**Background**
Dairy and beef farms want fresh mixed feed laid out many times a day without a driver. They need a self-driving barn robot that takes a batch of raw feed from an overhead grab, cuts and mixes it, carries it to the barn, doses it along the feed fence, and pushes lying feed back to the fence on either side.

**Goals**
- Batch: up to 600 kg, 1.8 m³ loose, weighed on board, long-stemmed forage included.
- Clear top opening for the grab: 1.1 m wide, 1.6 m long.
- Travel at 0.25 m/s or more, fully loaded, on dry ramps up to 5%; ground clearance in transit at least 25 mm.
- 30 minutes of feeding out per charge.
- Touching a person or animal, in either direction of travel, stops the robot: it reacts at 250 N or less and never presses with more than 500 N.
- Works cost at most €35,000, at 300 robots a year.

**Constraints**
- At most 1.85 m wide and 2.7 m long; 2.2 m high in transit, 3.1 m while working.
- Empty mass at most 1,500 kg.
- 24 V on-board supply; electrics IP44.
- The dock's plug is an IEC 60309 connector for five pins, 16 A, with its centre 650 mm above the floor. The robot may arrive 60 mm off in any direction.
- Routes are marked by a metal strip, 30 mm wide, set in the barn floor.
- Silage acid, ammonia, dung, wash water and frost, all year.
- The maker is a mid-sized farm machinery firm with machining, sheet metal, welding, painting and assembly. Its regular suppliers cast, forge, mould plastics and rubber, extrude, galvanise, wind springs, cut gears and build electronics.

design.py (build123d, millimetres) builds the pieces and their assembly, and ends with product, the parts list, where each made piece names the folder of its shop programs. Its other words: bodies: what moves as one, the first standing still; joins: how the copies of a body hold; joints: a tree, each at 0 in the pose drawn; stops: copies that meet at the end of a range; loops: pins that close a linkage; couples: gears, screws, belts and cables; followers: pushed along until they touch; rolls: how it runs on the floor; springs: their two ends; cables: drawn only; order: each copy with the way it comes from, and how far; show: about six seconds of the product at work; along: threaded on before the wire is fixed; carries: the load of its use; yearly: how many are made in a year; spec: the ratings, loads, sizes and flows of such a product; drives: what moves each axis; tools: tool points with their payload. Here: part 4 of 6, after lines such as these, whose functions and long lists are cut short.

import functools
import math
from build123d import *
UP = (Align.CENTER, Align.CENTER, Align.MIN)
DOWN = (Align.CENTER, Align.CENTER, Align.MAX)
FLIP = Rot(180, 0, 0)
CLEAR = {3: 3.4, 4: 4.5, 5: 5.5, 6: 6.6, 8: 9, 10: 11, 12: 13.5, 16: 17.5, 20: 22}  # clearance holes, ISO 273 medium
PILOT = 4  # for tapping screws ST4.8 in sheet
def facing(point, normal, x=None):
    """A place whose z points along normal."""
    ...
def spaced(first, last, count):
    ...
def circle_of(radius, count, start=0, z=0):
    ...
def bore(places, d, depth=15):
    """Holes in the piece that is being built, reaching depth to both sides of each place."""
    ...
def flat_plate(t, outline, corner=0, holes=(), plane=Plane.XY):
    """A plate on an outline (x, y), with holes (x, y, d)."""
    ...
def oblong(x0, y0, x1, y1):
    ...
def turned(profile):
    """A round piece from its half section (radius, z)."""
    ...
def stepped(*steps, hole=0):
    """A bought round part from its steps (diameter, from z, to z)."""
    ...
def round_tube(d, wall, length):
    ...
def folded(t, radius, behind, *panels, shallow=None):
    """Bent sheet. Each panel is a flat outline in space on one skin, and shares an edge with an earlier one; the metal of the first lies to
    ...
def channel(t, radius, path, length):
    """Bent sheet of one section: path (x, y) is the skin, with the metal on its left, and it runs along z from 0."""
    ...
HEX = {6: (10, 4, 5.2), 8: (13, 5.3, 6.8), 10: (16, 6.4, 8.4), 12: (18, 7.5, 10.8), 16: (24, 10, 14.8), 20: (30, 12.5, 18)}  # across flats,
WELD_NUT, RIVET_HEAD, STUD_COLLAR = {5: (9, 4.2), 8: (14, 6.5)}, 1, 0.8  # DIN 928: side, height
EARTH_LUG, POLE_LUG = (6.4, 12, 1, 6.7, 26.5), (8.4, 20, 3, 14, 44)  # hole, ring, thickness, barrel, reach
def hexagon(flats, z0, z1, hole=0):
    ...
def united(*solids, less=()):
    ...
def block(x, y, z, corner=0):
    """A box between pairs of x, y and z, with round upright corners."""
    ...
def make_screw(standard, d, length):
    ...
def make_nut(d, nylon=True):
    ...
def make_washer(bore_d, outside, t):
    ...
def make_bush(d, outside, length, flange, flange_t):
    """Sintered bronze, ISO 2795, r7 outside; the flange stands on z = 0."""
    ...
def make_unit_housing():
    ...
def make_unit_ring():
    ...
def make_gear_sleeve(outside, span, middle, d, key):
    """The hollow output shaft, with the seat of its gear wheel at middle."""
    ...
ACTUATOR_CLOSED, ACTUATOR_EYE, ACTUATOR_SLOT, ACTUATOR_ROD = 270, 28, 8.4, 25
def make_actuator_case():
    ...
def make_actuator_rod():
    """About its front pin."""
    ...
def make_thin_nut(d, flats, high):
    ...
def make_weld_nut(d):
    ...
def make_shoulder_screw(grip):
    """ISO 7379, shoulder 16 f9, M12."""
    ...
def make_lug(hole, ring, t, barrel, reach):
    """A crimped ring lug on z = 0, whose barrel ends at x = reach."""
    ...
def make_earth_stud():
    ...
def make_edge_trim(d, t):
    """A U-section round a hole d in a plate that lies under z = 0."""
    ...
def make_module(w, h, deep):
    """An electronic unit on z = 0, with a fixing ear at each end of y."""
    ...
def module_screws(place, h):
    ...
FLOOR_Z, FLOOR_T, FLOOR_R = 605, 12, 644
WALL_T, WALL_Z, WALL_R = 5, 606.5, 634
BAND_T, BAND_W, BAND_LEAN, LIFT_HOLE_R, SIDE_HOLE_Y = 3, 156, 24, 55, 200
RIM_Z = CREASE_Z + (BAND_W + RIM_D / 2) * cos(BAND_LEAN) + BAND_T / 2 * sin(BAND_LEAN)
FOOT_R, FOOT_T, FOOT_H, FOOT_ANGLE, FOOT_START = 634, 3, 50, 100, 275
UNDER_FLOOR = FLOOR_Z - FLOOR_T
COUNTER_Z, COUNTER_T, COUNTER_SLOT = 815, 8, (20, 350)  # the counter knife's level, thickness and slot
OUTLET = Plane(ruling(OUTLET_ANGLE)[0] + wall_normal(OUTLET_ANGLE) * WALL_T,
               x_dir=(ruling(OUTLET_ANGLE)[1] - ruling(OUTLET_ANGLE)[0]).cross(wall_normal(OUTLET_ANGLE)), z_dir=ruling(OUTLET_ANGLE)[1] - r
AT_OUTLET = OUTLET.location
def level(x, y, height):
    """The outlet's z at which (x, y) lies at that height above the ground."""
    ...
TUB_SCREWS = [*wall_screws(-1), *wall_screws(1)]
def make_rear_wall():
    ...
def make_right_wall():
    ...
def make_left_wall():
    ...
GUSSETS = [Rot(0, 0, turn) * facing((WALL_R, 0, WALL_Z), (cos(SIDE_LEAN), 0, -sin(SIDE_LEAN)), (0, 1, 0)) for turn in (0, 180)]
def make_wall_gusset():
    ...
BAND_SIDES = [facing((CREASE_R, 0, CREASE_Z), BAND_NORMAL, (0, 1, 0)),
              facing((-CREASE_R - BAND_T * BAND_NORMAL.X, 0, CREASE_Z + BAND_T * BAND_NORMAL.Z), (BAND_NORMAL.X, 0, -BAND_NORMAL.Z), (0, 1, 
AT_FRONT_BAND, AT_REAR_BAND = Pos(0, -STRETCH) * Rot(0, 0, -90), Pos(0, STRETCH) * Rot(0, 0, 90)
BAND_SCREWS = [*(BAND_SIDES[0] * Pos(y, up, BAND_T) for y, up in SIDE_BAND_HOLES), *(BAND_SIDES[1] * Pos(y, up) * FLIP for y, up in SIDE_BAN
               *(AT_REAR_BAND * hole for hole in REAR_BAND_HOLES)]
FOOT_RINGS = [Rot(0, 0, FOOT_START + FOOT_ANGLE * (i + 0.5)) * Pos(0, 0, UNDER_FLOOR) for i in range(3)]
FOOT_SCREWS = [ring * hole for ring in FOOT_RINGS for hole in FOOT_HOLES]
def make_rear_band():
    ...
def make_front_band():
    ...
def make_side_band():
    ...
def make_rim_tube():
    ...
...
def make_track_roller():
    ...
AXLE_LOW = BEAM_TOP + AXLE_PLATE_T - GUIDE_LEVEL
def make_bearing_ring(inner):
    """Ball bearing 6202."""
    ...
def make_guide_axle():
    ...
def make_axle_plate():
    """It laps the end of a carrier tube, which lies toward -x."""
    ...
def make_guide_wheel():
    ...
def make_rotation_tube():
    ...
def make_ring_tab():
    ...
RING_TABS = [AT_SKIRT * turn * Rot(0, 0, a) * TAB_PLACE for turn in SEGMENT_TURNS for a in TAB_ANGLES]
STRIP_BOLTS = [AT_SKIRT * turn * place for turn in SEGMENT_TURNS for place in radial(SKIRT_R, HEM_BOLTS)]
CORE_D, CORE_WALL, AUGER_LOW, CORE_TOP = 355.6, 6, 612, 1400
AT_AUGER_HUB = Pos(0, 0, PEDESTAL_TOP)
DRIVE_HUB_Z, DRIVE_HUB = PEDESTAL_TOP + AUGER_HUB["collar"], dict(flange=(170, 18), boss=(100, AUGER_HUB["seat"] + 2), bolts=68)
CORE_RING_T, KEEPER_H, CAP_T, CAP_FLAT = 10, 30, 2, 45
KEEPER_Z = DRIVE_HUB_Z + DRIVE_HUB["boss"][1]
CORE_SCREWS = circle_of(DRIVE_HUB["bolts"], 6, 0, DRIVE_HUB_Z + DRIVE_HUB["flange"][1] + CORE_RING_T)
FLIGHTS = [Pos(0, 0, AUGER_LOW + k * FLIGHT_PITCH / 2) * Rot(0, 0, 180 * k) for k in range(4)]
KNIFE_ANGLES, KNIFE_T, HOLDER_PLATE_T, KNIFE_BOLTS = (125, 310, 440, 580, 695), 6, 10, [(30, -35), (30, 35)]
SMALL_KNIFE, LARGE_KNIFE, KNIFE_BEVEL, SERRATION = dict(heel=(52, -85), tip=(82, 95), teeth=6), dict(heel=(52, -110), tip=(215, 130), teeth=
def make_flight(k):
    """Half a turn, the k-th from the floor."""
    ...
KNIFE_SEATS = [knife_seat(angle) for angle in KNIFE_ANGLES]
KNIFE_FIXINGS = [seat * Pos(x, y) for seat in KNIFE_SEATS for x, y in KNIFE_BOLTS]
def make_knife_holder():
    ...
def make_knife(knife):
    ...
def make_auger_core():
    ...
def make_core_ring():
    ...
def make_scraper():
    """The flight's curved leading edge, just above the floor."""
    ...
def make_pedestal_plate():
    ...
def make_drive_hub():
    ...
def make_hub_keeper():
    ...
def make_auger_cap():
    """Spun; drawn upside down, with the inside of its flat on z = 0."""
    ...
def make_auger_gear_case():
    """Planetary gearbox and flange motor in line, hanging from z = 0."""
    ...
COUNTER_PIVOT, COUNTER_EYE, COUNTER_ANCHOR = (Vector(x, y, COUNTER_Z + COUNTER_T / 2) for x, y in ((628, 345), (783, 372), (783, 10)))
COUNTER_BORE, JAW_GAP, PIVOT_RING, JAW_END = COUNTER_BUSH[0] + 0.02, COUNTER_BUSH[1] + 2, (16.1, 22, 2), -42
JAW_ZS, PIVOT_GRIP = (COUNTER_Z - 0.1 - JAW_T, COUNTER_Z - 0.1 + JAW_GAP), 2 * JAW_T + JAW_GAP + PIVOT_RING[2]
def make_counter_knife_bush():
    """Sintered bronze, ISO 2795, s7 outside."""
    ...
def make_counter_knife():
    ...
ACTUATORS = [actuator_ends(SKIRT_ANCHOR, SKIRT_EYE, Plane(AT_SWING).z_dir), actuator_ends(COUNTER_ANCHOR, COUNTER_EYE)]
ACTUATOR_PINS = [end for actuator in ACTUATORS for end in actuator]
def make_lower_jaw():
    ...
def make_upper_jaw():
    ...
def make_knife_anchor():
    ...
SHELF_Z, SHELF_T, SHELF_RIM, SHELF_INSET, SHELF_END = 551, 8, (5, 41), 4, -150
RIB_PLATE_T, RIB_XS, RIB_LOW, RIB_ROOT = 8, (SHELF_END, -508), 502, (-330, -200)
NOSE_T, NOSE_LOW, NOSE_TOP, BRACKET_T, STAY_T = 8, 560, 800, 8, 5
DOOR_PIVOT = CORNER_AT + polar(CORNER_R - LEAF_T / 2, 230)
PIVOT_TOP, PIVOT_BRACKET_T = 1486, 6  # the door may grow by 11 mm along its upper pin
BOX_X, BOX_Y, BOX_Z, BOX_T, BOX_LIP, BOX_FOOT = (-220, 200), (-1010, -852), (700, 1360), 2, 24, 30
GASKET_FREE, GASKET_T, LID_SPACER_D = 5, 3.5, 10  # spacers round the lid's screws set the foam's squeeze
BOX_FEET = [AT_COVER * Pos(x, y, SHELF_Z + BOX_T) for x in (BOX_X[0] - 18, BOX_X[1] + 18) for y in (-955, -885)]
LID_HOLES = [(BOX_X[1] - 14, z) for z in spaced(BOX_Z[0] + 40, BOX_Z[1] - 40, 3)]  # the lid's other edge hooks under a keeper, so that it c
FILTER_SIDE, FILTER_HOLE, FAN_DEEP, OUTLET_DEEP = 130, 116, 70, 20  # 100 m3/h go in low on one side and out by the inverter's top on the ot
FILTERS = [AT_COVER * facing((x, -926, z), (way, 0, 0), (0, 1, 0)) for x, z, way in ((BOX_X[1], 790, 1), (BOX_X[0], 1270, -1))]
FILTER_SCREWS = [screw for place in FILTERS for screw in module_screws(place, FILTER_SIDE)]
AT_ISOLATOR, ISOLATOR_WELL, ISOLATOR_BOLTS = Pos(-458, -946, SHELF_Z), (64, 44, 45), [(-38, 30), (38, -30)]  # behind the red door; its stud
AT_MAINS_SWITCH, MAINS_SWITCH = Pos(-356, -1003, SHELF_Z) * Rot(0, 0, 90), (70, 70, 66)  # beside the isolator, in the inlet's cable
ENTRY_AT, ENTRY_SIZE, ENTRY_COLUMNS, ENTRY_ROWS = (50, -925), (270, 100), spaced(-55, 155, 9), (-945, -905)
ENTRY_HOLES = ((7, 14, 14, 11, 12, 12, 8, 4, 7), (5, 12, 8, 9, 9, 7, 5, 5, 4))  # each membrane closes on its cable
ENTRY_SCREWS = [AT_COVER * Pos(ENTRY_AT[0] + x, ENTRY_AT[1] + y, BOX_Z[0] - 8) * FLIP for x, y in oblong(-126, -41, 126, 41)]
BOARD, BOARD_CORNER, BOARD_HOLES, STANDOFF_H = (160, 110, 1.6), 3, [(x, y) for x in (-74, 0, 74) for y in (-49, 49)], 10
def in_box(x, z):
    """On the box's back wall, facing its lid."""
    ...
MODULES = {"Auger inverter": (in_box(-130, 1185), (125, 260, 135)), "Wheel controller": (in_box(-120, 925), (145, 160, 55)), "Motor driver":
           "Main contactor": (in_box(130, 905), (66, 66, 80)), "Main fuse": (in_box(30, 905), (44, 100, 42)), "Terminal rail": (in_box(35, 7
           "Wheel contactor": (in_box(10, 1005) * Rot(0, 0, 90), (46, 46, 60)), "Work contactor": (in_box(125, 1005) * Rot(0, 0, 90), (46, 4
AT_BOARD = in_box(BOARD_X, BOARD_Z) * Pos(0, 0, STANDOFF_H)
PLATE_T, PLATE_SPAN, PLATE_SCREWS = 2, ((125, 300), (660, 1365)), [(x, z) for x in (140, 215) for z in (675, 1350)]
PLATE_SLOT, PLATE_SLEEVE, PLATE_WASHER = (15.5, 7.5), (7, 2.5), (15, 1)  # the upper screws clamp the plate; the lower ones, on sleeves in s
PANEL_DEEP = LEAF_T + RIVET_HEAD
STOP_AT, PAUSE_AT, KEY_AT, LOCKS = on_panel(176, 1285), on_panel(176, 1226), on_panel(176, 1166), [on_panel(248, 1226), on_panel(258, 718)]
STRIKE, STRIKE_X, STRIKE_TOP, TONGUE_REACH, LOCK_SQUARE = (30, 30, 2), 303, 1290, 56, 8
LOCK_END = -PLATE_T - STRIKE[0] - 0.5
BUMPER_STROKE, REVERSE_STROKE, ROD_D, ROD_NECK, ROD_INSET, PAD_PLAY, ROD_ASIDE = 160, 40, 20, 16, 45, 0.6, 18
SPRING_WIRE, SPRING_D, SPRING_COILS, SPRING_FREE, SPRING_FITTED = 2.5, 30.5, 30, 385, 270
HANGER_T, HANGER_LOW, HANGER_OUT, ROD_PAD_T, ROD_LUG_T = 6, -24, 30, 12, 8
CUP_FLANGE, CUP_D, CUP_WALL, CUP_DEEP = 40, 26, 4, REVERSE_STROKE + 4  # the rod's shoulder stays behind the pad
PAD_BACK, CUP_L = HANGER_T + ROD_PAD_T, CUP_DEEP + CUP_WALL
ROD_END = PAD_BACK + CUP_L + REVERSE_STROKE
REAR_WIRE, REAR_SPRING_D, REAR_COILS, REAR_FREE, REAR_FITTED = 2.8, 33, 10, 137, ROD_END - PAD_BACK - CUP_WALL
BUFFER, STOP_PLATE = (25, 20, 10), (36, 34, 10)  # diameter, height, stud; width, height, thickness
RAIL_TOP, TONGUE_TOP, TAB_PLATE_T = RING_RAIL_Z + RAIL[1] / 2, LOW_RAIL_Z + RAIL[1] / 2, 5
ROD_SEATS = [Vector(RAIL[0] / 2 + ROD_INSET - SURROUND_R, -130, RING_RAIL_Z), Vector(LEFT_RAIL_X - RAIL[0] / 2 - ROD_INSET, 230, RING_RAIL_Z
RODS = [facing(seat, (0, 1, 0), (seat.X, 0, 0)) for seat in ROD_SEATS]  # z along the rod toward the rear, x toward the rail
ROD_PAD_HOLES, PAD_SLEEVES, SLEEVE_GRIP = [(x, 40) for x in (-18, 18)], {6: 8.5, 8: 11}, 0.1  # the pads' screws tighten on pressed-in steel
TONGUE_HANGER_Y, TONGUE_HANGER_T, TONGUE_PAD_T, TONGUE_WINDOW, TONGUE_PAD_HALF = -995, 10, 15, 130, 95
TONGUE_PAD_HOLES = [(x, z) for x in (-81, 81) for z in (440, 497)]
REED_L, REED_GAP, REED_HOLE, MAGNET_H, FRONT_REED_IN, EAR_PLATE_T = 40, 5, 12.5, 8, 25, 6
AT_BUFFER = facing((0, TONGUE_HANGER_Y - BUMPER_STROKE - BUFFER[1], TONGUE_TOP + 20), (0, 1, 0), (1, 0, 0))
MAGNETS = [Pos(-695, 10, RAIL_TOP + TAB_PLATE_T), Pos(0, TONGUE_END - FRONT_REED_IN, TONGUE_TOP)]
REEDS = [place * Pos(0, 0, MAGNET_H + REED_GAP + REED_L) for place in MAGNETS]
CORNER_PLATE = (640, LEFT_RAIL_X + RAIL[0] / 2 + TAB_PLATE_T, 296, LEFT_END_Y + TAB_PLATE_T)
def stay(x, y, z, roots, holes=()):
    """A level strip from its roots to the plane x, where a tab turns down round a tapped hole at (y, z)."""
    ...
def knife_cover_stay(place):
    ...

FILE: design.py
def make_front_stay():
    return knife_cover_stay(KNIFE_COVER_SCREWS[0])


def make_rear_stay():
    return knife_cover_stay(KNIFE_COVER_SCREWS[1])


STAY_TOP = STAY_SCREW[1] + 26
LASER_SCREWS = [Pos(x, y, STAY_TOP) for x, y in ((822, -742), (798, -724))]
AT_LASER = Pos(810, -733, STAY_TOP - STAY_T) * Rot(0, 0, math.degrees(math.atan2(-18, 24)))


def make_laser_stay():
    roots = [OUTLET.from_local_coords((CHEEK_OUT + 0.49, y, level(CHEEK_OUT + 0.49, y, STAY_TOP))) for y in (-56, -8)]
    return stay(SIDE_X - SKIN, *STAY_SCREW, roots, LASER_SCREWS)


def make_laser():
    return united(block((-25, 25), (-13, 13), (-70, 0), 4), less=[*(Pos(x, 0) * stepped((5, -12, 0)) for x in (-15, 15)), stepped((18, -70, -68))])


def make_power_box():
    (left, right), (front, back), (low, top) = BOX_X, BOX_Y, BOX_Z
    panels = [[(x, back, z) for x, z in oblong(left, low, right, top)]]
    for x, way in ((left, 1), (right, -1)):
        panels += [[(x, back, low), (x, back, top), (x, front, top), (x, front, low), (x, front + 30, low - 20), (x, front + 30, SHELF_Z), (x, back - 12, SHELF_Z), (x, back - 12, low - 12)],
                   [(x, front, low), (x, front, top), (x + way * BOX_LIP, front, top), (x + way * BOX_LIP, front, low)]]
    feet = [[(x, front + 30, SHELF_Z + BOX_T), (x, back - 12, SHELF_Z + BOX_T), (x - way * BOX_FOOT, back - 12, SHELF_Z + BOX_T), (x - way * BOX_FOOT, front + 30, SHELF_Z + BOX_T)] for x, way in ((left, 1), (right, -1))]
    panels = [[(x, y, z + BOX_T * (z == SHELF_Z)) for x, y, z in panel] for panel in panels]
    sheet = folded(BOX_T, BOX_T, (0, front, low), *panels, *feet)
    local = AT_COVER.inverse()
    with BuildPart() as box:
        add(sheet)
        bore([local * place for place in BOX_FEET], CLEAR[8], 5)
        bore([facing((x, front, z), (0, -1, 0)) for x, z in LID_HOLES], CLEAR[5], 8)
        bore([local * screw for place, size in MODULES.values() for screw in module_screws(place, size[1])], PILOT, 8)
        bore([local * place for place in FILTERS], FILTER_HOLE, 8)
        bore([local * screw for screw in FILTER_SCREWS], PILOT, 8)
        bore([local * AT_BOARD * Pos(x, y, -STANDOFF_H) for x, y in BOARD_HOLES], 4.2, 8)
    return box.part


def box_end(window):
    """Top or bottom of the box, with a lip for the gasket; drawn with its outside on z = 0 and the box above."""
    (left, right), (front, back) = BOX_X, BOX_Y
    x0, x1, lip = left + BOX_T + 0.1, right - BOX_T - 0.1, BOX_LIP + 0.5
    floor = [(left + lip, front), (right - lip, front), (right - lip, front + 7), (x1, front + 7), (x1, back - 7), (x1 - 5, back - BOX_T - 0.1), (x0 + 5, back - BOX_T - 0.1), (x0, back - 7), (x0, front + 7), (left + lip, front + 7)]
    sheet = folded(BOX_T, BOX_T, (0, back - 50, 50), [(x, y, 0) for x, y in floor], [(x, front, z) for x, z in oblong(left + lip, 0, right - lip, BOX_LIP)])
    with BuildPart() as end:
        add(sheet)
        if window:
            with BuildSketch(), Locations(ENTRY_AT):
                RectangleRounded(ENTRY_SIZE[0] - 34, ENTRY_SIZE[1] - 34, 5)
            extrude(amount=BOX_T, mode=Mode.SUBTRACT)
            bore([Pos(0, 0, -BOX_Z[0]) * AT_COVER.inverse() * place for place in ENTRY_SCREWS], PILOT)
    return end.part


def make_box_bottom():
    return box_end(True)


def make_box_top():
    return box_end(False)


def make_box_lid():
    return flat_plate(BOX_T, oblong(BOX_X[0] + 3, BOX_Z[0], BOX_X[1], BOX_Z[1]), 6, [(x, z, CLEAR[5]) for x, z in LID_HOLES], Plane.XZ.offset(GASKET_T - BOX_Y[0]))


def make_lid_keeper():
    wall, face = BOX_X[0], BOX_Y[0] - GASKET_T - BOX_T
    return channel(BOX_T, BOX_T, [(wall + 14, face), (wall, face), (wall, BOX_Y[0] + 16)], BOX_Z[1] - BOX_Z[0] - 40)


def make_filter(deep):
    """A louvred case on z = 0, with the mat and the fan inside."""
    return united(make_module(FILTER_SIDE, FILTER_SIDE, deep), less=[stepped((FILTER_HOLE, 0, deep - 3)), *(block((-52, 52), (y - 3, y + 3), (deep - 4, deep)) for y in spaced(-50, 50, 11))])


def switch_grip(z):
    """It has an eye for a padlock."""
    return united(stepped((58, z, z + 14)), flat_plate(14, oblong(-28, z + 8, 28, z + 36), 5, [(16, z + 24, 8.5)], Plane.XZ.offset(-7)))


def make_isolator():
    w, d, low = ISOLATOR_WELL
    flange = flat_plate(5, oblong(-45, -37, 45, 37), 6, [(x, y, CLEAR[5]) for x, y in ISOLATOR_BOLTS])
    return united(flange, block((-w / 2, w / 2), (-d / 2, d / 2), (-low, 0), 6), block((-31, 31), (-31, 31), (5, 48), 8), switch_grip(48))


def make_mains_switch():
    return united(make_module(*MAINS_SWITCH), switch_grip(MAINS_SWITCH[2]))


def make_box_gasket():
    plane = Plane.XZ.offset((GASKET_T - GASKET_FREE) / 2 - BOX_Y[0])
    return united(flat_plate(GASKET_FREE, oblong(BOX_X[0] + 4, BOX_Z[0] + 4, BOX_X[1] - 4, BOX_Z[1] - 4), 6, [(x, z, LID_SPACER_D - 0.4) for x, z in LID_HOLES], plane),
                  less=[flat_plate(GASKET_FREE, oblong(BOX_X[0] + BOX_LIP, BOX_Z[0] + BOX_LIP, BOX_X[1] - BOX_LIP, BOX_Z[1] - BOX_LIP), 6, plane=plane)])


def make_entry_plate():
    (x, y), (w, h) = ENTRY_AT, ENTRY_SIZE
    holes = [*((u, v, d) for v, row in zip(ENTRY_ROWS, ENTRY_HOLES) for u, d in zip(ENTRY_COLUMNS, row)), *((x + u, y + v, CLEAR[5]) for u, v in oblong(-126, -41, 126, 41))]
    return flat_plate(8, oblong(x - w / 2, y - h / 2, x + w / 2, y + h / 2), 8, holes, Plane.XY.offset(BOX_Z[0] - 8))


def make_pivot_bracket():
    x, y, _ = (AT_COVER.inverse() * Pos(DOOR_PIVOT)).position
    foot, head = BOX_Z[1] + PIVOT_BRACKET_T, PIVOT_TOP + PIVOT_BRACKET_T
    path = [(BOX_Y[1] - 6, foot), (-990, foot), (-990, head), (y - 11, head)]
    sheet = folded(PIVOT_BRACKET_T, 1.5 * PIVOT_BRACKET_T, (x, -950, 0), *([(x - 13, *a), (x + 13, *a), (x + 13, *b), (x - 13, *b)] for a, b in zip(path, path[1:])))
    with BuildPart() as bracket:
        add(sheet)
        bore([Pos(x, y, PIVOT_TOP)], 8)
    return bracket.part


def make_control_board():
    return flat_plate(BOARD[2], oblong(-BOARD[0] / 2, -BOARD[1] / 2, BOARD[0] / 2, BOARD[1] / 2), BOARD_CORNER, [(x, y, 3.2) for x, y in BOARD_HOLES])


def make_panel_plate():
    (left, right), (low, top) = PLATE_SPAN
    holes = [*((x, z, CLEAR[5]) for x, z in PLATE_SCREWS[1::2]), *((*tuple(LEAF.to_local_coords(place.position))[:2], 22.3) for place in (STOP_AT, PAUSE_AT, KEY_AT, *LOCKS))]  # IEC 60947-5-1
    blank = flat_plate(PLATE_T, oblong(left, low, right, top), 8, holes)
    with BuildPart() as plate:
        add(blank)
        with BuildSketch(), Locations(*PLATE_SCREWS[::2]):
            SlotOverall(*PLATE_SLOT, rotation=90)
        extrude(amount=PLATE_T, mode=Mode.SUBTRACT)
    return plate.part


def make_operator(head):
    """A 22 mm panel operator with its contact blocks; head: its steps above the panel."""
    return stepped((21, -47, -14), (22, -14, 0), *head)


def make_stop_button():
    blank = make_operator([(29.5, 0, 11), (20, 11, 20), (40, 20, 39)])
    with BuildPart() as button:
        add(blank)
        fillet(button.edges().sort_by(Axis.Z)[-1], 9)
    return button.part


def make_pause_button():
    return make_operator([(29.5, 0, 11), (23, 11, 13)])


def make_key_switch():
    return united(make_operator([(30, 0, 9), (19, 9, 14)]), block((-1.2, 1.2), (-11, 11), (13, 40)))


def make_door_lock():
    return united(stepped((18, LOCK_END + 4.1, -14), (22, -14, 0)), block((-16, 16), (-22, 22), (0, 7), 4), less=[stepped((12.1, LOCK_END, 7))])


def make_lock_spindle():
    square = block(*[(-LOCK_SQUARE / 2, LOCK_SQUARE / 2)] * 2, (LOCK_END - 2.8, LOCK_END))
    return united(stepped((16, LOCK_END, LOCK_END + 4), (12, LOCK_END + 4, 7.1), (17, 7.1, 9)), square, less=[stepped((5, LOCK_END - 3, LOCK_END + 10))])


def make_lock_tongue():
    half = LOCK_SQUARE / 2 + 0.1
    return united(block((-10, TONGUE_REACH), (-9, 9), (-3, 0), 4), less=[block((-half, half), (-half, half), (-3, 0))])


def make_inlet():
    """IEC 60309, five pins, 16 A."""
    flange = flat_plate(6, oblong(-37.5, -37.5, 37.5, 37.5), 6, [(x, y, CLEAR[5]) for x, y in oblong(-INLET_PITCH / 2, -INLET_PITCH / 2, INLET_PITCH / 2, INLET_PITCH / 2)])
    return united(flange, stepped((56, -45, 0)), stepped((INLET_SHROUD[0], 6, 44), hole=INLET_SHROUD[1]),
                  *(p * stepped((5 + 2 * (i == 0), 6, 40)) for i, p in enumerate(circle_of(INLET_PIN_CIRCLE / 2, 5, 270))))


def make_buffer():
    d, high, stud = BUFFER
    return stepped((8, -stud, 0), (d, 0, high))


def make_reed_magnet():
    """The reed's own coded actuator; its head stands on z = 0."""
    return united(stepped((12, -12, 0)), hexagon(17, 0, MAGNET_H))


def make_tongue_ear():
    """It carries the front reed."""
    return flat_plate(EAR_PLATE_T, oblong(RIB_XS[0] + RIB_PLATE_T, -18, 20, 18), 0, [(0, 0, REED_HOLE)], Plane.XY.offset(-EAR_PLATE_T))


def make_magnet_tab():
    return flat_plate(TAB_PLATE_T, oblong(6 - SURROUND_R - RAIL[0] / 2 - MAGNETS[0].position.X, -20, 18, 20), 6, [(0, 0, REED_HOLE)], Plane.XY.offset(-TAB_PLATE_T))


def rod_hanger(seat, deep, aside, holes=()):
    """A leg across the rod, and a flange, deep toward the rear, that is welded under the floor's lip; aside: the side play of the rod."""
    (x, y, z), side = seat, math.copysign(1, seat.X)
    on_ring = lambda at, gap=0.05: side * math.sqrt((FOOT_R + gap) ** 2 - at**2)
    root, tip, bent = side * max(abs(on_ring(at)) for at in (y, y + HANGER_T)), x + side * HANGER_OUT, y + 2.5 * HANGER_T
    leg = [(root, y, UNDER_FLOOR), (root, y, UNDER_FLOOR - FOOT_H + 2), (x - side * HANGER_OUT, y, z + HANGER_LOW), (tip, y, z + HANGER_LOW), (tip, y, UNDER_FLOOR)]
    edge = [(on_ring(at, 0.5), at) for at in spaced(y + deep, bent + 5, 4)]
    flange = [(u, v, UNDER_FLOOR) for u, v in ((tip, y), (tip, y + deep), *edge, (side * max(abs(root), abs(edge[-1][0])), y))]
    sheet = folded(HANGER_T, 1.5 * HANGER_T, (x, y + 50, z), leg, flange)
    with BuildPart() as hanger:
        add(sheet)
        with BuildSketch(Plane.XZ.offset(-y)), Locations((x, z)):
            SlotCenterToCenter(aside, ROD_D + 3) if aside else Circle(ROD_D / 2 + 1.5)
        extrude(amount=-HANGER_T, mode=Mode.SUBTRACT)
        bore([facing((x + u, y, z + v), (0, 1, 0)) for u, v in ROD_PAD_HOLES], 6)
        if holes:
            bore(holes, REED_HOLE)
    return hanger.part


def make_right_hanger():
    return rod_hanger(ROD_SEATS[0], 160, ROD_ASIDE, REEDS[:1])


def make_left_hanger():
    return rod_hanger(ROD_SEATS[1], 60, 0)


def rod_pad(aside):
    """The rod lies in the bottom of its hole."""
    plate = flat_plate(ROD_PAD_T, oblong(-HANGER_OUT, HANGER_LOW, HANGER_OUT, 56), 5, [(x, z, PAD_SLEEVES[6] - SLEEVE_GRIP) for x, z in ROD_PAD_HOLES])
    with BuildPart() as pad:
        add(plate)
        with BuildSketch(), Locations((0, PAD_PLAY / 2 - 0.03)):
            SlotCenterToCenter(aside, ROD_D + PAD_PLAY) if aside else Circle((ROD_D + PAD_PLAY) / 2)
        extrude(amount=ROD_PAD_T, mode=Mode.SUBTRACT)
    return pad.part


def make_right_rod_pad():
    return rod_pad(ROD_ASIDE)


def make_left_rod_pad():
    return rod_pad(0)


def rod_lug(hole):
    return flat_plate(ROD_LUG_T, [(-20, -8), (-8, -20), (ROD_INSET, -20), (ROD_INSET, 20), (-8, 20), (-20, 8)], 0, [(0, 0, hole)])


def make_front_rod_lug():
    return rod_lug(ROD_D + 0.3)


def make_rear_rod_lug():
    return rod_lug(CLEAR[10])


ROD_FRONT, ROD_SHOULDER = -SPRING_FITTED - ROD_LUG_T - 4, PAD_BACK + CUP_DEEP
BUMPER_ROD = [(0, ROD_FRONT), (ROD_D / 2, ROD_FRONT), (ROD_D / 2, ROD_SHOULDER - 0.5), (ROD_D / 2 - 0.5, ROD_SHOULDER), (ROD_NECK / 2, ROD_SHOULDER), (ROD_NECK / 2, ROD_END - 0.5), (ROD_NECK / 2 - 0.5, ROD_END),
              *tapped_end(ROD_END, 1, 10, 28)[::-1]]
CUP_BORE, CUP_EYE = ROD_D + PAD_PLAY, ROD_NECK + 0.5
CENTRING_CUP = [(CUP_BORE / 2 + 0.5, 0), (CUP_FLANGE / 2, 0), (CUP_FLANGE / 2, CUP_WALL), (CUP_D / 2, CUP_WALL), (CUP_D / 2, CUP_L - 1), (CUP_D / 2 - 1, CUP_L),
                (CUP_EYE / 2, CUP_L), (CUP_EYE / 2, CUP_DEEP), (CUP_BORE / 2, CUP_DEEP), (CUP_BORE / 2, 0.5)]


def make_bumper_rod():
    return turned(BUMPER_ROD)


def make_centring_cup():
    return turned(CENTRING_CUP)


def make_centring_spring():
    return round_tube(REAR_SPRING_D, REAR_WIRE, REAR_FITTED)


def make_bumper_spring():
    return round_tube(SPRING_D, SPRING_WIRE, SPRING_FITTED)


def make_tongue_hanger():
    """A beam from the shelf's rib, under the nose rib, to a fork over the tongue; it bears a person who steps on the bumper."""
    under, (nose, root), half, fork = SHELF_Z - SHELF_T, RIB_XS, TONGUE_PAD_HALF, TONGUE_WINDOW / 2 + 3
    outline = [(root + RIB_PLATE_T, RIB_LOW + 8), (root + RIB_PLATE_T, under), (nose - 0.1, under), (nose - 0.1, RIB_LOW), (nose + RIB_PLATE_T + 0.1, RIB_LOW), (nose + RIB_PLATE_T + 0.1, under), (0, 520), (half, 512),
               (half, 426), (fork, 426), (fork, TONGUE_TOP + 5), (-fork, TONGUE_TOP + 5), (-fork, 426), (-half, 426), (nose - 15, 460)]
    return flat_plate(TONGUE_HANGER_T, outline, 0, [(x, z, 8) for x, z in TONGUE_PAD_HOLES], Plane.XZ.offset(-TONGUE_HANGER_Y - TONGUE_HANGER_T))


def make_tongue_pad():
    plane, low = Plane.XZ.offset(-TONGUE_HANGER_Y - TONGUE_HANGER_T - TONGUE_PAD_T), TONGUE_TOP - TONGUE[1] - 0.03
    return united(flat_plate(TONGUE_PAD_T, oblong(-TONGUE_PAD_HALF, 420, TONGUE_PAD_HALF, 510), 6, [(x, z, PAD_SLEEVES[8] - SLEEVE_GRIP) for x, z in TONGUE_PAD_HOLES], plane),
                  less=[flat_plate(TONGUE_PAD_T, oblong(-TONGUE_WINDOW / 2, low, TONGUE_WINDOW / 2, low + TONGUE[1] + PAD_PLAY), 3, plane=plane)])


def make_tongue_stop():
    """It stands across the tongue, and carries the buffer that meets the hanger at the end of the stroke."""
    (wide, high, t), (_, y, z) = STOP_PLATE, AT_BUFFER.position
    return flat_plate(t, oblong(-wide / 2, TONGUE_TOP, wide / 2, TONGUE_TOP + high), 0, [(0, z, 8)], Plane.XZ.offset(-y))


def make_corner_plate():
    left, right, front, back = CORNER_PLATE
    top, low = RAIL_TOP + TAB_PLATE_T, RAIL_TOP - RAIL[1] - 8
    return folded(TAB_PLATE_T, TAB_PLATE_T, (700, 350, 0), [(x, y, top) for x, y in ((left, front), (right + 6, front), (right + 6, back + 6), (left, back + 6))],
                  [(right + 6, y, z) for y, z in oblong(front, top, back - 6, low)])


def make_sonar():
    """Its back lies on x = 0, its face looks along +x."""
    along = facing((0, 0, 0), (1, 0, 0))
    return united(block((0, 62), (-20, 20), (-20, 20)), along * stepped((36, 62, 88)), less=[Pos(0, 0, side * SENSOR_SCREW_PITCH / 2) * along * stepped((5, 0, 16)) for side in (-1, 1)])


ROOF_FITTINGS = [facing(on_roof(at), ROOF_FALL, ROOF.x_dir) for at in (BEACON_AT, ANTENNA_AT)]
BEACON_UPRIGHT = ROOF_FITTINGS[0].inverse() * Pos(on_roof(BEACON_AT))


def make_beacon_foot():
    """Its underside is angled, so that the lamp stands upright on the roof."""
    foot = united(BEACON_UPRIGHT * stepped((80, -20, 42)), less=[stepped((200, -60, 0))])
    return united(foot, stepped((22, -14, 0)))


def make_beacon_lens():
    with BuildPart() as lens:
        Cone(43, 36, 72, align=UP)
        fillet(lens.edges().sort_by(Axis.Z)[-1], 10)
    return lens.part


def make_antenna():
    with BuildPart() as dome:
        Sphere(39, arc_size1=0, align=UP)
        Cylinder(11, 14, align=DOWN)
    return dome.part


HINGE_PIN = facing((0, 0, HINGE_PIN_D), (0, 1, 0))

def make_hinge_leaf(side):
    """A leaf of a weld-on hinge on z = 0, its pin along y."""
    d, pin = HINGE_PIN_D, HINGE_PIN
    knuckles = [pin * stepped((2 * d, -30, -10.2)), pin * stepped((2 * d, 10.2, 30)), pin * stepped((d, -30, 30))] if side < 0 else [pin * stepped((2 * d, -10, 10), hole=d + 0.1)]
    relief = [block((-7, 7), span, (0, 13)) for span in ([(-10.2, 10.2)] if side < 0 else [(-31, -10), (10, 31)])]
    return united(united(block(sorted((side * 2, side * 26)), (-30, 30), (0, 3)), less=relief), *knuckles)


def make_handle():
    """A ledge that is open underneath."""
    half = HANDLE_SPAN / 2
    return united(block((-half - 10, half + 10), (-14, 14), (0, 19), 6), less=[block((12 - half, half - 12), (-14, 9), (0, 16)), *(Pos(x, 0) * stepped((6, 0, 14)) for x in (-half, half))])


def make_post_cap():
    """Its fins bend over in the tube's bore."""
    core, fin = POST_D - 2 * POST_WALL - 4, POST_D - 2 * POST_WALL + 0.5
    fins = [step for z in (-14, -10, -6) for step in ((fin, z, z + 0.8), (core, z + 0.8, min(z + 4, 0) if z < -6 else 0))]
    return united(stepped(*fins, (POST_D, 0, 1.5), (POST_D - 3, 1.5, 3)), less=[stepped((core - 2.4, -14, 1.5))])


def make_rail_plug():
    """Four slit arms whose barbs catch behind the rail's wall."""
    r, wall = PLUG_HOLE / 2, RAIL[2]
    cup = turned([(0, 2), (r + 2.5, 2), (r + 2.5, 0), (r - 0.1, 0), (r - 0.1, -wall - 0.1), (r + 0.4, -wall - 0.1), (r - 0.5, -8), (r - 1.1, -8), (r - 1.1, 0.6), (0, 0.6)])
    return united(cup, less=[Rot(0, 0, a) * block((-r - 1, r + 1), (-4, 4), (-8, 0)) for a in (0, 90)])


def make_tube_plug(wall, corner):
    """Four ribs grip the square tube's inside."""
    layer = lambda inset, *z: block(*[(inset - HOOP_TUBE / 2, HOOP_TUBE / 2 - inset)] * 2, z, max(corner - inset, 0.5))
    return united(layer(0, 0, 4), layer(wall + 1.2, -13, 0), *(layer(wall, z, z + 0.9) for z in spaced(-11.3, -2.9, 4)), less=[layer(wall + 2.8, -13, 0)])


def make_hex_screw(d, length):
    return make_screw("ISO4017", d, length)


def make_button_screw(d, length):
    return make_screw("ISO7380", d, length)


def make_tapping_screw(length):
    return make_screw("TAPPING", 4.8, length)


def under(place, depth):
    """The place that faces the other way from depth below."""
    return place * Pos(0, 0, -depth) * FLIP


# Where the fasteners and the repeated pieces sit. Every screw that has no locking nut gets thread-locker
WHEEL_SCREWS = [wheel * screw for wheel in WHEELS for screw in WHEEL_HUB["screws"]]
WHEEL_ENDS = [wheel * Pos(0, 0, WHEEL_HUB["collar"] + WHEEL_HUB_L) for wheel in WHEELS]
CASTER_SCREWS = [under(Pos(x, CASTER_Y + y, CASTER_H), 10) for x, y in CASTER_BOLTS]
AT_CASTER_AXLE = facing((0, CASTER_Y + CASTER_TRAIL, CASTER_WHEEL[0] / 2), (1, 0, 0))
PIN_END, LIFT_END = AT_YOKE * Pos(0, 0, PIN_TOP), under(AT_LIFT, EAR_X + EAR_T)
AXLE_FEET = [wheel * Pos(0, 0, AXLE_LOW) for wheel in GUIDE_WHEELS]
GUIDE_BEARINGS = [wheel * Pos(0, 0, z) for wheel in GUIDE_WHEELS for z in BEARING_ZS]
TAB_BOLTS = [tab * Pos(0, TAB_UP, SKIRT_T) for tab in RING_TABS]
DECK_SCREWS = [screw for place in DECK_BOXES for screw in module_screws(place, IO_BOX[1])]
AT_AUGER_GEAR = Pos(0, 0, PEDESTAL_TOP - PEDESTAL_PLATE_T)
AT_COUNTER_PIVOT = Pos(COUNTER_PIVOT.X, COUNTER_PIVOT.Y, JAW_ZS[0])
AT_TIE = AT_OUTLET * facing((0, TIE_Y, TIE_Z), (1, 0, 0))
PADDLES = [AT_ROLLER * Rot(0, 0, a) for a in (0, 90, 180, 270)]
ROLLER_DISCS = [AT_ROLLER * end * Pos(0, 0, ROLLER_L / 2) for end in (Pos(), FLIP)]
OUTLET_KEYS = [*key_places(DOOR_KEYS[0], [AT_PINION]), *key_places(ROLLER_KEYS[0], [AT_ROLLER])]
ARM_SCREWS = [under(gear * Pos(x, y), TORQUE_T) for gear in OUTLET_GEARS for x, y in GEAR_BOLTS]
LUG_SCREWS = [hole * Pos(0, 0, LUG_T + SKIN) for hole in LUG_HOLES]
WALL_SCREWS = [PARTITION.location * Pos(x, z) for x, z in PARTITION_SCREWS]
INSPECTION_SCREWS = [on_side(y, z, SKIN) for y, z in (*LID_SCREWS, STAY_SCREW)]
BOX_LID_SCREWS = [AT_COVER * facing((x, BOX_Y[0] - GASKET_T - BOX_T, z), (0, -1, 0)) for x, z in LID_HOLES]
MODULE_SCREWS = [screw for place, size in MODULES.values() for screw in module_screws(place, size[1])]
OPERATORS = [STOP_AT, PAUSE_AT, KEY_AT, *LOCKS]
TONGUES = [lock * Pos(0, 0, LOCK_END) for lock in LOCKS]
AT_STRIKE = facing(LEAF.from_local_coords((STRIKE_X, SHELF_Z, -PANEL_DEEP - PLATE_T - STRIKE[0] / 2)), LEAF.x_dir, (0, 0, 1))
ROD_PADS = [facing(seat + (0, PAD_BACK), (0, -1, 0), (1, 0, 0)) for seat in ROD_SEATS]
ROD_PAD_SCREWS = [under(pad * Pos(x, z), 0) for pad in ROD_PADS for x, z in ROD_PAD_HOLES]
ROD_SCREWS = [rod * Pos(0, 0, ROD_END + ROD_LUG_T) for rod in RODS]
TONGUE_PAD_SCREWS = [facing((x, TONGUE_HANGER_Y + TONGUE_HANGER_T + TONGUE_PAD_T, z), (0, 1, 0)) for x, z in TONGUE_PAD_HOLES]
POSTS = [Pos(-SURROUND_R, RIGHT_POST_Y, LOW_RAIL_Z + RAIL[1] / 2), Pos(LEFT_RAIL_X, LEFT_POST_Y, HIGH_RAIL_Z + RAIL[1] / 2)]
HOOP_BOLTS = [facing((side * HOOP_X, HOOP_Y - HOOP_TUBE / 2, z), (0, -1, 0)) for z in HOOP_BOLT_ZS for side in (-1, 1)]
HOOP_BACKS = [under(bolt, grip) for bolt, grip in zip(HOOP_BOLTS, [2 * HOOP_TUBE] * 4 + [HOOP_TUBE + BRACE_T] * 2)]
STRIP_SCREWS = [AT_RAMP * facing((x, -RAIL[0] / 2 - STRIP_T, 0), (0, -1, 0)) for x in STRIP_HOLES]
RAIL_PLUGS = [AT_RIGHT_FRONT * facing((RIGHT_PLUG, RAIL[0] / 2, 0), (0, 1, 0)), AT_LEFT_FRONT * facing((LEFT_PLUG, -RAIL[0] / 2, 0), (0, -1, 0))]
TUBE_ENDS = [*(Pos(side * HOOP_X, UPRIGHT_Y, UPRIGHT_Z[1]) for side in (-1, 1)), *(under(Pos(side * HOOP_X, HOOP_Y, HOOP_Z[0]), 0) for side in (-1, 1))]
SONAR_SCREWS = [hood * facing((-HOOP_SECTION[2], 0, side * SENSOR_SCREW_PITCH / 2), (-1, 0, 0)) for hood in HOODS for side in (-1, 1)]
HOOD_FIXINGS = [hood * facing((x, side * HOOD_W / 2, z), (0, side, 0)) for hood in HOODS for side in (-1, 1) for x, z in HOOD_SCREWS]
WELD_NUTS = [*(under(on_side(y, z), SKIN) for y, z in (*LID_SCREWS, (LATCH.position.Y, LATCH_Z))), *(under(screw, GASKET_T + 2 * BOX_T) for screw in BOX_LID_SCREWS),
             *(under(screw, HOOD_T + HOLDER_T) for screw in HOOD_FIXINGS)]
LARGE_NUTS = [*(under(screw, FRAME_T + TRAY_SHIM[1] + TRAY_T) for screw in TRAY_SCREWS), *(under(screw, STRAP[1] + TRAY_T) for screw in STRAP_SCREWS), *(under(screw, 2 * TRAY_T) for screw in BRACKET_SCREWS)]
PARK_END = under(AT_ROLLER, PARK_ARM_T - ROLLER_SHAFT[0])
# Earth studs on the tray, the nose plate, the power box's wall and its lid, and the two of the strap from deck to tub; each lug's barrel points along x
EARTHS = [Pos(30, 100, TRAY_TOP) * Rot(0, 0, 180), facing((-75, FUNNEL_Y + NOSE_T, 740), (0, 1, 0), (0, 0, -1)), in_box(-180, 750) * Rot(0, 0, 90),
          AT_COVER * facing((-150, BOX_Y[0] - GASKET_T, 745), (0, 1, 0), (0, 0, 1)), Pos(110, -480, DECK_Z), under(Pos(110, -480, UNDER_FLOOR), 0)]
EARTH_LUGS = [stud * Pos(0, 0, STUD_COLLAR) for stud in EARTHS]

if __name__ == "__main__":
    assembly = Compound(children=[
        Location() * make_deck(),  # Deck-1
        *[Pos(x, 0) * make_side_plate() for x in (FRAME_X, -FRAME_X - FRAME_T)],  # Side plate
        *[Pos(x, 0) * make_tower_side() for x in (TOWER_X, -TOWER_X - TOWER_T)],  # Tower side
        Location() * make_tower_web(),  # Tower web-1
        *[place * make_cross_tube() for place in CROSS_TUBES],  # Cross tube
        Location() * make_tower_base(),  # Tower base-1
        Location() * make_jack_gusset(),  # Jack gusset-1
        Pos(0, 0, DECK_Z) * make_edge_trim(DECK_WELL, DECK_T),  # Well trim-1
        *[place * make_edge_trim(DECK_WINDOW, DECK_T) for place in DECK_WINDOWS],  # Window trim
        Location() * make_lift_cam(),  # Lift cam-1
        AT_SWING * make_skirt_anchor(),  # Skirt anchor-1
        AT_YOKE * make_swing_pin(),  # Swing pin-1
        *[place * make_jack_block() for place in JACKS],  # Jack block
        *[place * make_jack() for place in JACKS],  # Jack
        *[under(place, 0) * make_nut(20, False) for place in JACKS],  # Jack nut
        *[cell * Pos(0, 0, -PAD_T) * make_cell_pad() for cell in CELLS],  # Cell pad
        *[cell * make_load_cell() for cell in CELLS],  # Load cell
        *[cell * Pos(0, 0, CELL_SIDE) * make_load_mount() for cell in CELLS],  # Load mount
        *[cell * Pos(0, 0, -OVERLOAD_GAP - HEX[12][1]) * make_hex_screw(12, 20) for cell in CELLS],  # Overload screw
        *[cell * Pos(0, 0, -PAD_T) * make_nut(12, False) for cell in CELLS],  # Overload nut
        *[place * make_hex_screw(16, 55) for place in CELL_SCREWS],  # Cell screw
        *[wheel * make_hub_housing(WHEEL_HUB) for wheel in WHEELS],  # Wheel housing
        *[place * make_bearing_cup(WHEEL_HUB) for place in bearing_places(WHEEL_HUB, WHEELS)],  # Wheel bearing cup
        *[place * make_bearing_cone(WHEEL_HUB) for place in bearing_places(WHEEL_HUB, WHEELS)],  # Wheel bearing cone
        *[wheel * Pos(0, 0, WHEEL_HUB["top"] - WHEEL_HUB["seal"][1]) * make_shaft_seal(WHEEL_HUB) for wheel in WHEELS],  # Wheel seal
        *[wheel * make_spindle(WHEEL_HUB) for wheel in WHEELS],  # Wheel spindle
        *[under(wheel, -WHEEL_HUB["low"]) * make_slotted_nut(WHEEL_HUB) for wheel in WHEELS],  # Wheel bearing nut
        *[place * make_key(WHEEL_HUB["end_key"]) for place in key_places(WHEEL_HUB["keys"][0], WHEELS)],  # Wheel drive key
        *[place * make_key(WHEEL_HUB["seat_key"]) for place in key_places(WHEEL_HUB["keys"][1], WHEELS)],  # Wheel seat key
        *[place * make_wheel_gear_case() for place in WHEEL_GEARS],  # Wheel gearmotor
        *[wheel * make_gear_sleeve(55, (1 - FRAME_T - WHEEL_GEAR_DEEP, -FRAME_T - 12), -FRAME_T - WHEEL_GEAR_DEEP / 2, WHEEL_HUB["end"][0], WHEEL_HUB["end_key"]) for wheel in WHEELS],  # Wheel gear output
        *[place * make_hex_screw(10, 40) for place in WHEEL_SCREWS],  # Wheel housing screw
        *[wheel * make_wheel_rim() for wheel in WHEELS],  # Wheel centre
        *[wheel * make_tyre() for wheel in WHEELS],  # Tyre
        *[place * make_wheel_washer() for place in WHEEL_ENDS],  # Wheel washer
        *[place * Pos(0, 0, 8) * make_hex_screw(12, 40) for place in WHEEL_ENDS],  # Wheel screw
        Pos(0, CASTER_Y) * make_caster_plate(),  # Caster plate-1
        Pos(0, CASTER_Y) * make_caster_fork(),  # Caster fork-1
        AT_CASTER_AXLE * make_caster_wheel(),  # Caster wheel-1
        *[place * make_hex_screw(12, 25) for place in CASTER_SCREWS],  # Caster screw
        Location() * make_belly_tray(),  # Belly tray-1
        *[under(place, FRAME_T) * make_tray_shim() for place in TRAY_SCREWS],  # Tray shim
        *[place * make_washer(8.4, 16, 1.6) for place in TRAY_SCREWS],  # Tray washer
        *[place * Pos(0, 0, 1.6) * make_hex_screw(8, 30) for place in TRAY_SCREWS],  # Tray screw
        *[place * make_battery() for place in BATTERIES],  # Battery
        *[place * facing((-STRAP[0] / 2, 0, 0), (1, 0, 0), (0, 1, 0)) * make_battery_strap() for place in BATTERIES],  # Battery strap
        *[place * Pos(0, 0, STRAP_H - PAD_FREE) * make_battery_pad() for place in BATTERIES],  # Battery pad
        *[place * make_hex_screw(8, 16) for place in STRAP_SCREWS],  # Strap screw
        *[place * make_weld_nut(8) for place in LARGE_NUTS],  # Large weld nut
        *[place * make_pole_fuse() for place in PLUS_POLES],  # Pole fuse
        *[place * make_lug(*POLE_LUG) for place in POLE_LUGS],  # Pole lug
        *[place * Pos(0, 0, POLE_LUG[2]) * make_hex_screw(8, 16) for place in (*POLE_LUGS, *PLUS_POLES)],  # Pole screw
        *[place * make_boot(0, 0) for place in MINUS_POLES],  # Pole boot
        *[place * make_boot(FUSE_ASIDE, POLE_FUSE[1]) for place in PLUS_POLES],  # Fuse boot
        *[place * make_earth_stud() for place in EARTHS],  # Earth stud
        *[place * make_lug(*EARTH_LUG) for place in EARTH_LUGS],  # Earth lug
        *[place * Pos(0, 0, EARTH_LUG[2]) * make_nut(6) for place in EARTH_LUGS],  # Earth nut
        AT_CONVERTER * make_converter(),  # Converter-1
        *[under(AT_CONVERTER * Pos(x, y), TRAY_T) * make_hex_screw(8, 16) for x, y in CONVERTER_BOLTS],  # Converter screw
        Location() * make_sensor_bracket(),  # Sensor bracket-1
        *[place * make_hex_screw(8, 16) for place in BRACKET_SCREWS],  # Bracket screw
        Location() * make_sensor_skid(),  # Sensor skid-1
        *[place * make_hex_screw(8, 30) for place in SKID_SCREWS],  # Skid screw
        *[place * make_strip_sensor() for place in STRIP_SENSORS],  # Strip sensor
        *[place * make_button_screw(5, 12) for place in SENSOR_SCREWS],  # Strip sensor screw
        *[place * make_io_box() for place in (DECK_BOXES[0], HOUSING_BOX)],  # Signal box
        DECK_BOXES[1] * make_io_box(),  # Weighing box-1
        *[place * make_button_screw(5, 10) for place in DECK_SCREWS],  # Signal box screw
        AT_SWING * make_swing_sleeve(),  # Swing sleeve-1
        *[AT_SWING * Rot(0, 0, a) * make_swing_gusset() for a in (0, 180)],  # Swing gusset
        *[place * make_bush(*SWING_BUSH) for place in (AT_SWING * Pos(0, 0, SLEEVE_Z[1]), under(AT_SWING, -SLEEVE_Z[0]))],  # Swing bush
        AT_YOKE * make_swing_arm(),  # Swing arm-1
        *[AT_YOKE * Pos(x, 0) * make_yoke_ear() for x in (EAR_X, -EAR_X - EAR_T)],  # Yoke ear
        PIN_END * make_washer(17.5, 56, 5),  # Swing washer-1
        PIN_END * Pos(0, 0, 5) * make_hex_screw(16, 35),  # Swing screw-1
        AT_LIFT * make_lift_sleeve(),  # Lift sleeve-1
        *[AT_LIFT * end * Pos(0, 0, LIFT_SLEEVE[1] / 2) * make_bush(*LIFT_BUSH) for end in (Pos(), FLIP)],  # Lift bush
        AT_LIFT * Pos(0, 0, EAR_X + EAR_T) * make_shoulder_screw(2 * (EAR_X + EAR_T)),  # Lift bolt-1
        LIFT_END * make_washer(13, 24, 2.5),  # Lift washer-1
        LIFT_END * Pos(0, 0, 2.5) * make_nut(12),  # Lift nut-1
        AT_SKIRT * Pos(0, CROSS_Y + BEAM[0] / 2, BEAM_Z) * Rot(0, 0, 90) * make_carrier_spine(),  # Carrier spine-1
        AT_SKIRT * Pos(-CROSS_HALF, CROSS_Y, BEAM_Z) * make_carrier_beam(),  # Carrier beam-1
        AT_SKIRT * Pos(0, DRIVE_PIN_Y) * make_drive_pin(),  # Drive pin-1
        AT_SKIRT * make_roller_plate(),  # Roller plate-1
        AT_TRACK * make_track_stud(),  # Track stud-1
        AT_TRACK * make_track_roller(),  # Track roller-1
        under(AT_TRACK, ROLLER_PLATE_T) * make_thin_nut(16, 24, 8),  # Track nut-1
        *[place * make_axle_plate() for place in AXLE_FEET],  # Axle plate
        *[place * make_guide_axle() for place in GUIDE_WHEELS],  # Guide axle
        *[place * make_guide_wheel() for place in GUIDE_WHEELS],  # Guide wheel
        *[place * make_bearing_ring(True) for place in GUIDE_BEARINGS],  # Guide bearing inner ring
        *[place * make_bearing_ring(False) for place in GUIDE_BEARINGS],  # Guide bearing outer ring
        *[place * Pos(0, 0, 11) * make_washer(AXLE_BORE, 20, GUIDE_SPACER_H) for place in GUIDE_WHEELS],  # Guide spacer
        *[place * Pos(0, 0, 11 + GUIDE_SPACER_H) * make_washer(AXLE_BORE, 40, 3) for place in GUIDE_WHEELS],  # Guide washer
        *[place * Pos(0, 0, 14 + GUIDE_SPACER_H) * make_hex_screw(10, 90) for place in GUIDE_WHEELS],  # Guide axle screw
        *[under(place, AXLE_PLATE_T) * make_washer(10.5, 20, 2) for place in AXLE_FEET],  # Axle washer
        *[under(place, AXLE_PLATE_T + 2) * make_nut(10) for place in AXLE_FEET],  # Axle nut
        *[ends[0] * make_actuator_case() for ends in ACTUATORS],  # Actuator
        *[ends[1] * make_actuator_rod() for ends in ACTUATORS],  # Actuator rod
        *[place * Pos(0, 0, ACTUATOR_EYE / 2) * make_hex_screw(10, 50) for place in ACTUATOR_PINS],  # Actuator bolt
        *[under(place, ACTUATOR_EYE / 2) * make_nut(10) for place in ACTUATOR_PINS],  # Actuator nut
        AT_SKIRT * Pos(0, 0, RING_Z) * make_rotation_tube(),  # Rotation tube-1
        *[place * make_ring_tab() for place in RING_TABS],  # Ring tab
        *[AT_SKIRT * turn * make_skirt_segment() for turn in SEGMENT_TURNS],  # Skirt segment
        *[AT_SKIRT * turn * make_skirt_hem() for turn in SEGMENT_TURNS],  # Skirt hem

        *[AT_SKIRT * turn * make_floor_strip() for turn in SEGMENT_TURNS],  # Floor strip
        *[AT_SKIRT * turn * Rot(0, 0, BACKING_TURN) * make_backing_strip() for turn in SEGMENT_TURNS],  # Backing strip
        *[place * make_button_screw(8, 12) for place in TAB_BOLTS],  # Segment screw
        *[place * make_button_screw(8, 20) for place in STRIP_BOLTS],  # Strip screw
        Location() * make_tub_floor(),  # Tub floor-1
        Location() * make_rear_wall(),  # Rear wall-1
        Location() * make_right_wall(),  # Right wall-1
        Location() * make_left_wall(),  # Left wall-1
        *[place * make_wall_gusset() for place in GUSSETS],  # Wall gusset
        AT_REAR_BAND * make_rear_band(),  # Rear band-1
        AT_FRONT_BAND * make_front_band(),  # Front band-1
        *[place * make_side_band() for place in BAND_SIDES],  # Side band
        *[Rot(0, 0, a) * Pos(0, 0, RIM_Z) * make_rim_tube() for a in (0, 180)],  # Rim tube
        *[place * make_foot_ring() for place in FOOT_RINGS],  # Foot ring
        *[place * make_button_screw(8, 12) for place in BAND_SCREWS],  # Band screw
        *[under(place, BAND_T) * make_nut(8, False) for place in BAND_SCREWS],  # Band nut
        *[place * make_button_screw(8, 16) for place in TUB_SCREWS],  # Wall screw
        *[under(place, WALL_T + 0.04) * make_nut(8, False) for place in TUB_SCREWS],  # Wall nut
        *[place * make_button_screw(8, 12) for place in FOOT_SCREWS],  # Foot ring screw
        *[under(place, FOOT_T) * make_nut(8, False) for place in FOOT_SCREWS],  # Foot ring nut
        *[place * Pos(0, 0, -FLOOR_T - CELL_BOSS_H) * make_cell_boss() for place in FLOOR_SCREWS],  # Cell boss
        *[place * make_screw("ISO10642", 12, 25) for place in FLOOR_SCREWS],  # Floor screw
        Pos(0, 0, FLOOR_Z) * make_pedestal(),  # Pedestal-1
        Pos(0, 0, PEDESTAL_RING_Z) * make_pedestal_ring(),  # Pedestal ring-1
        AT_AUGER_GEAR * make_pedestal_plate(),  # Pedestal plate-1
        *[AT_AUGER_HUB * place * make_hex_screw(10, 35) for place in PEDESTAL_SCREWS],  # Pedestal screw
        Pos(0, 0, FLOOR_Z) * make_fan_collar(),  # Fan collar-1
        Pos(0, 0, COLLAR_TOP) * make_cowl_seal(),  # Cowl seal-1
        Location() * make_air_duct(),  # Air duct-1
        AT_SILL * make_chute(),  # Chute-1
        *[place * Pos(0, 0, -CHUTE_T) * make_pot_magnet() for place in CHUTE_MAGNETS],  # Pot magnet
        *[place * make_button_screw(6, 16) for place in CHUTE_MAGNETS],  # Magnet screw
        AT_AUGER_HUB * make_hub_housing(AUGER_HUB),  # Auger housing-1
        *[place * make_bearing_cup(AUGER_HUB) for place in bearing_places(AUGER_HUB, [AT_AUGER_HUB])],  # Auger bearing cup
        *[place * make_bearing_cone(AUGER_HUB) for place in bearing_places(AUGER_HUB, [AT_AUGER_HUB])],  # Auger bearing cone
        AT_AUGER_HUB * Pos(0, 0, AUGER_HUB["top"] - AUGER_HUB["seal"][1]) * make_shaft_seal(AUGER_HUB),  # Auger seal-1
        AT_AUGER_HUB * make_spindle(AUGER_HUB),  # Auger spindle-1
        under(AT_AUGER_HUB, -AUGER_HUB["low"]) * make_slotted_nut(AUGER_HUB),  # Auger bearing nut-1
        AT_AUGER_HUB * keyway(*AUGER_HUB["keys"][0]).location * make_key(AUGER_HUB["end_key"]),  # Auger drive key-1
        AT_AUGER_HUB * keyway(*AUGER_HUB["keys"][1]).location * make_key(AUGER_HUB["seat_key"]),  # Auger seat key-1
        AT_AUGER_GEAR * make_auger_gear_case(),  # Auger gearmotor-1
        AT_AUGER_GEAR * make_gear_sleeve(75, (-124.9, -14), -60, AUGER_HUB["end"][0], AUGER_HUB["end_key"]),  # Auger gear output-1
        *[AT_AUGER_HUB * place * make_hex_screw(12, 55) for place in AUGER_HUB["screws"]],  # Auger housing screw
        Pos(0, 0, DRIVE_HUB_Z) * make_drive_hub(),  # Drive hub-1
        Pos(0, 0, AUGER_LOW) * make_auger_core(),  # Auger core-1
        Pos(0, 0, DRIVE_HUB_Z + DRIVE_HUB["flange"][1]) * make_core_ring(),  # Core ring-1
        *[place * make_hex_screw(12, 25) for place in CORE_SCREWS],  # Core screw
        Pos(0, 0, KEEPER_Z) * make_hub_keeper(),  # Hub keeper-1
        under(Pos(0, 0, KEEPER_Z), -KEEPER_H) * make_auger_cap(),  # Auger cap-1
        Pos(0, 0, KEEPER_Z + KEEPER_H + CAP_T) * make_hex_screw(16, 60),  # Cap screw-1
        FLIGHTS[0] * make_flight(0),  # First flight-1
        FLIGHTS[1] * make_flight(1),  # Second flight-1
        FLIGHTS[2] * make_flight(2),  # Third flight-1
        FLIGHTS[3] * make_flight(3),  # Fourth flight-1
        Pos(0, 0, AUGER_LOW) * make_scraper(),  # Scraper-1
        *[seat * make_knife_holder() for seat in KNIFE_SEATS],  # Knife holder
        *[seat * Pos(0, 0, HOLDER_PLATE_T) * make_knife(SMALL_KNIFE) for seat in KNIFE_SEATS[:3]],  # Small knife
        *[seat * Pos(0, 0, HOLDER_PLATE_T) * make_knife(LARGE_KNIFE) for seat in KNIFE_SEATS[3:]],  # Large knife
        *[place * Pos(0, 0, HOLDER_PLATE_T + KNIFE_T) * make_hex_screw(12, 35) for place in KNIFE_FIXINGS],  # Knife bolt
        *[under(place, 0) * make_washer(13, 24, 2.5) for place in KNIFE_FIXINGS],  # Knife washer
        *[under(place, 2.5) * make_nut(12) for place in KNIFE_FIXINGS],  # Knife nut
        Location() * make_lower_jaw(),  # Lower jaw-1
        Location() * make_upper_jaw(),  # Upper jaw-1
        Location() * make_knife_anchor(),  # Knife anchor-1
        Pos(0, 0, COUNTER_Z) * make_counter_knife(),  # Counter knife-1
        Pos(at_height(COUNTER_PIVOT, COUNTER_Z)) * make_counter_knife_bush(),  # Counter knife bush-1
        AT_COUNTER_PIVOT * Pos(0, 0, PIVOT_GRIP - PIVOT_RING[2]) * make_washer(*PIVOT_RING),  # Pivot ring-1
        AT_COUNTER_PIVOT * Pos(0, 0, PIVOT_GRIP) * make_shoulder_screw(PIVOT_GRIP),  # Counter knife bolt-1
        under(AT_COUNTER_PIVOT, 0) * make_washer(13, 24, 2.5),  # Pivot nut washer-1
        under(AT_COUNTER_PIVOT, 2.5) * make_nut(12),  # Pivot nut-1
        Location() * make_front_stay(),  # Front stay-1
        Location() * make_rear_stay(),  # Rear stay-1
        Location() * make_knife_cover(),  # Knife cover-1
        *[place * make_button_screw(5, 8) for place in KNIFE_COVER_SCREWS],  # Knife cover screw
        AT_OUTLET * make_left_cheek(),  # Left cheek-1
        AT_OUTLET * make_right_cheek(),  # Right cheek-1
        *[place * make_door_guide() for place in GUIDES],  # Door guide
        *[place * Pos(0, 0, -CHEEK_T) * make_guide_insert() for place in GUIDE_SCREWS],  # Guide insert
        *[place * make_washer(8.4, *GUIDE_SLEEVE) for place in GUIDE_SLEEVES],  # Guide sleeve
        *[place * make_washer(8.4, *GUIDE_WASHER) for place in GUIDE_WASHERS],  # Slot washer
        *[place * make_hex_screw(8, 25) for place in GUIDE_HEADS],  # Door guide screw
        AT_TIE * make_tie_rod(),  # Tie rod-1
        *[place * make_screw("ISO10642", 8, 25) for place in TIE_SCREWS],  # Tie screw
        AT_DOOR * make_slide_door(),  # Slide door-1
        AT_DOOR * make_rack_rib(),  # Rack rib-1
        AT_DOOR * Pos(0, PITCH_LINE, RACK_Z) * make_rack(),  # Rack-1
        AT_DOOR * make_end_block(),  # End block-1
        *[place * make_button_screw(6, 30) for place in RACK_SCREWS],  # Rack screw
        AT_PINION * make_door_shaft(),  # Door shaft-1
        AT_PINION * make_pinion(),  # Pinion-1
        AT_PINION * keyway(*DOOR_KEYS[1]).location * make_key(PINION_KEY),  # Pinion key-1
        AT_PINION * PINION_GRUB * make_screw("ISO4026", 6, 10),  # Pinion set screw-1
        AT_PINION * make_mesh_roller(),  # Mesh roller-1
        AT_COLLAR * make_shaft_collar(),  # Shaft collar-1
        AT_COLLAR * COLLAR_GRUB * make_screw("ISO4026", 8, 8),  # Collar screw-1
        *[place * make_key(SHAFT_KEY) for place in OUTLET_KEYS],  # Shaft key
        *[place * make_unit_housing() for place in BEARING_UNITS],  # Flange bearing
        *[place * make_unit_ring() for place in UNIT_RINGS],  # Flange bearing ring
        *[place * make_screw("ISO4026", 6, 6) for place in UNIT_GRUBS],  # Bearing set screw
        *[place * make_washer(13, 25, 4) for place in UNIT_WASHERS],  # Bearing washer
        *[place * Pos(0, 0, 4) * make_hex_screw(12, 30) for place in UNIT_WASHERS],  # Bearing screw
        DOOR_GEAR * make_outlet_gear_case(DOOR_MOTOR),  # Door gearmotor-1
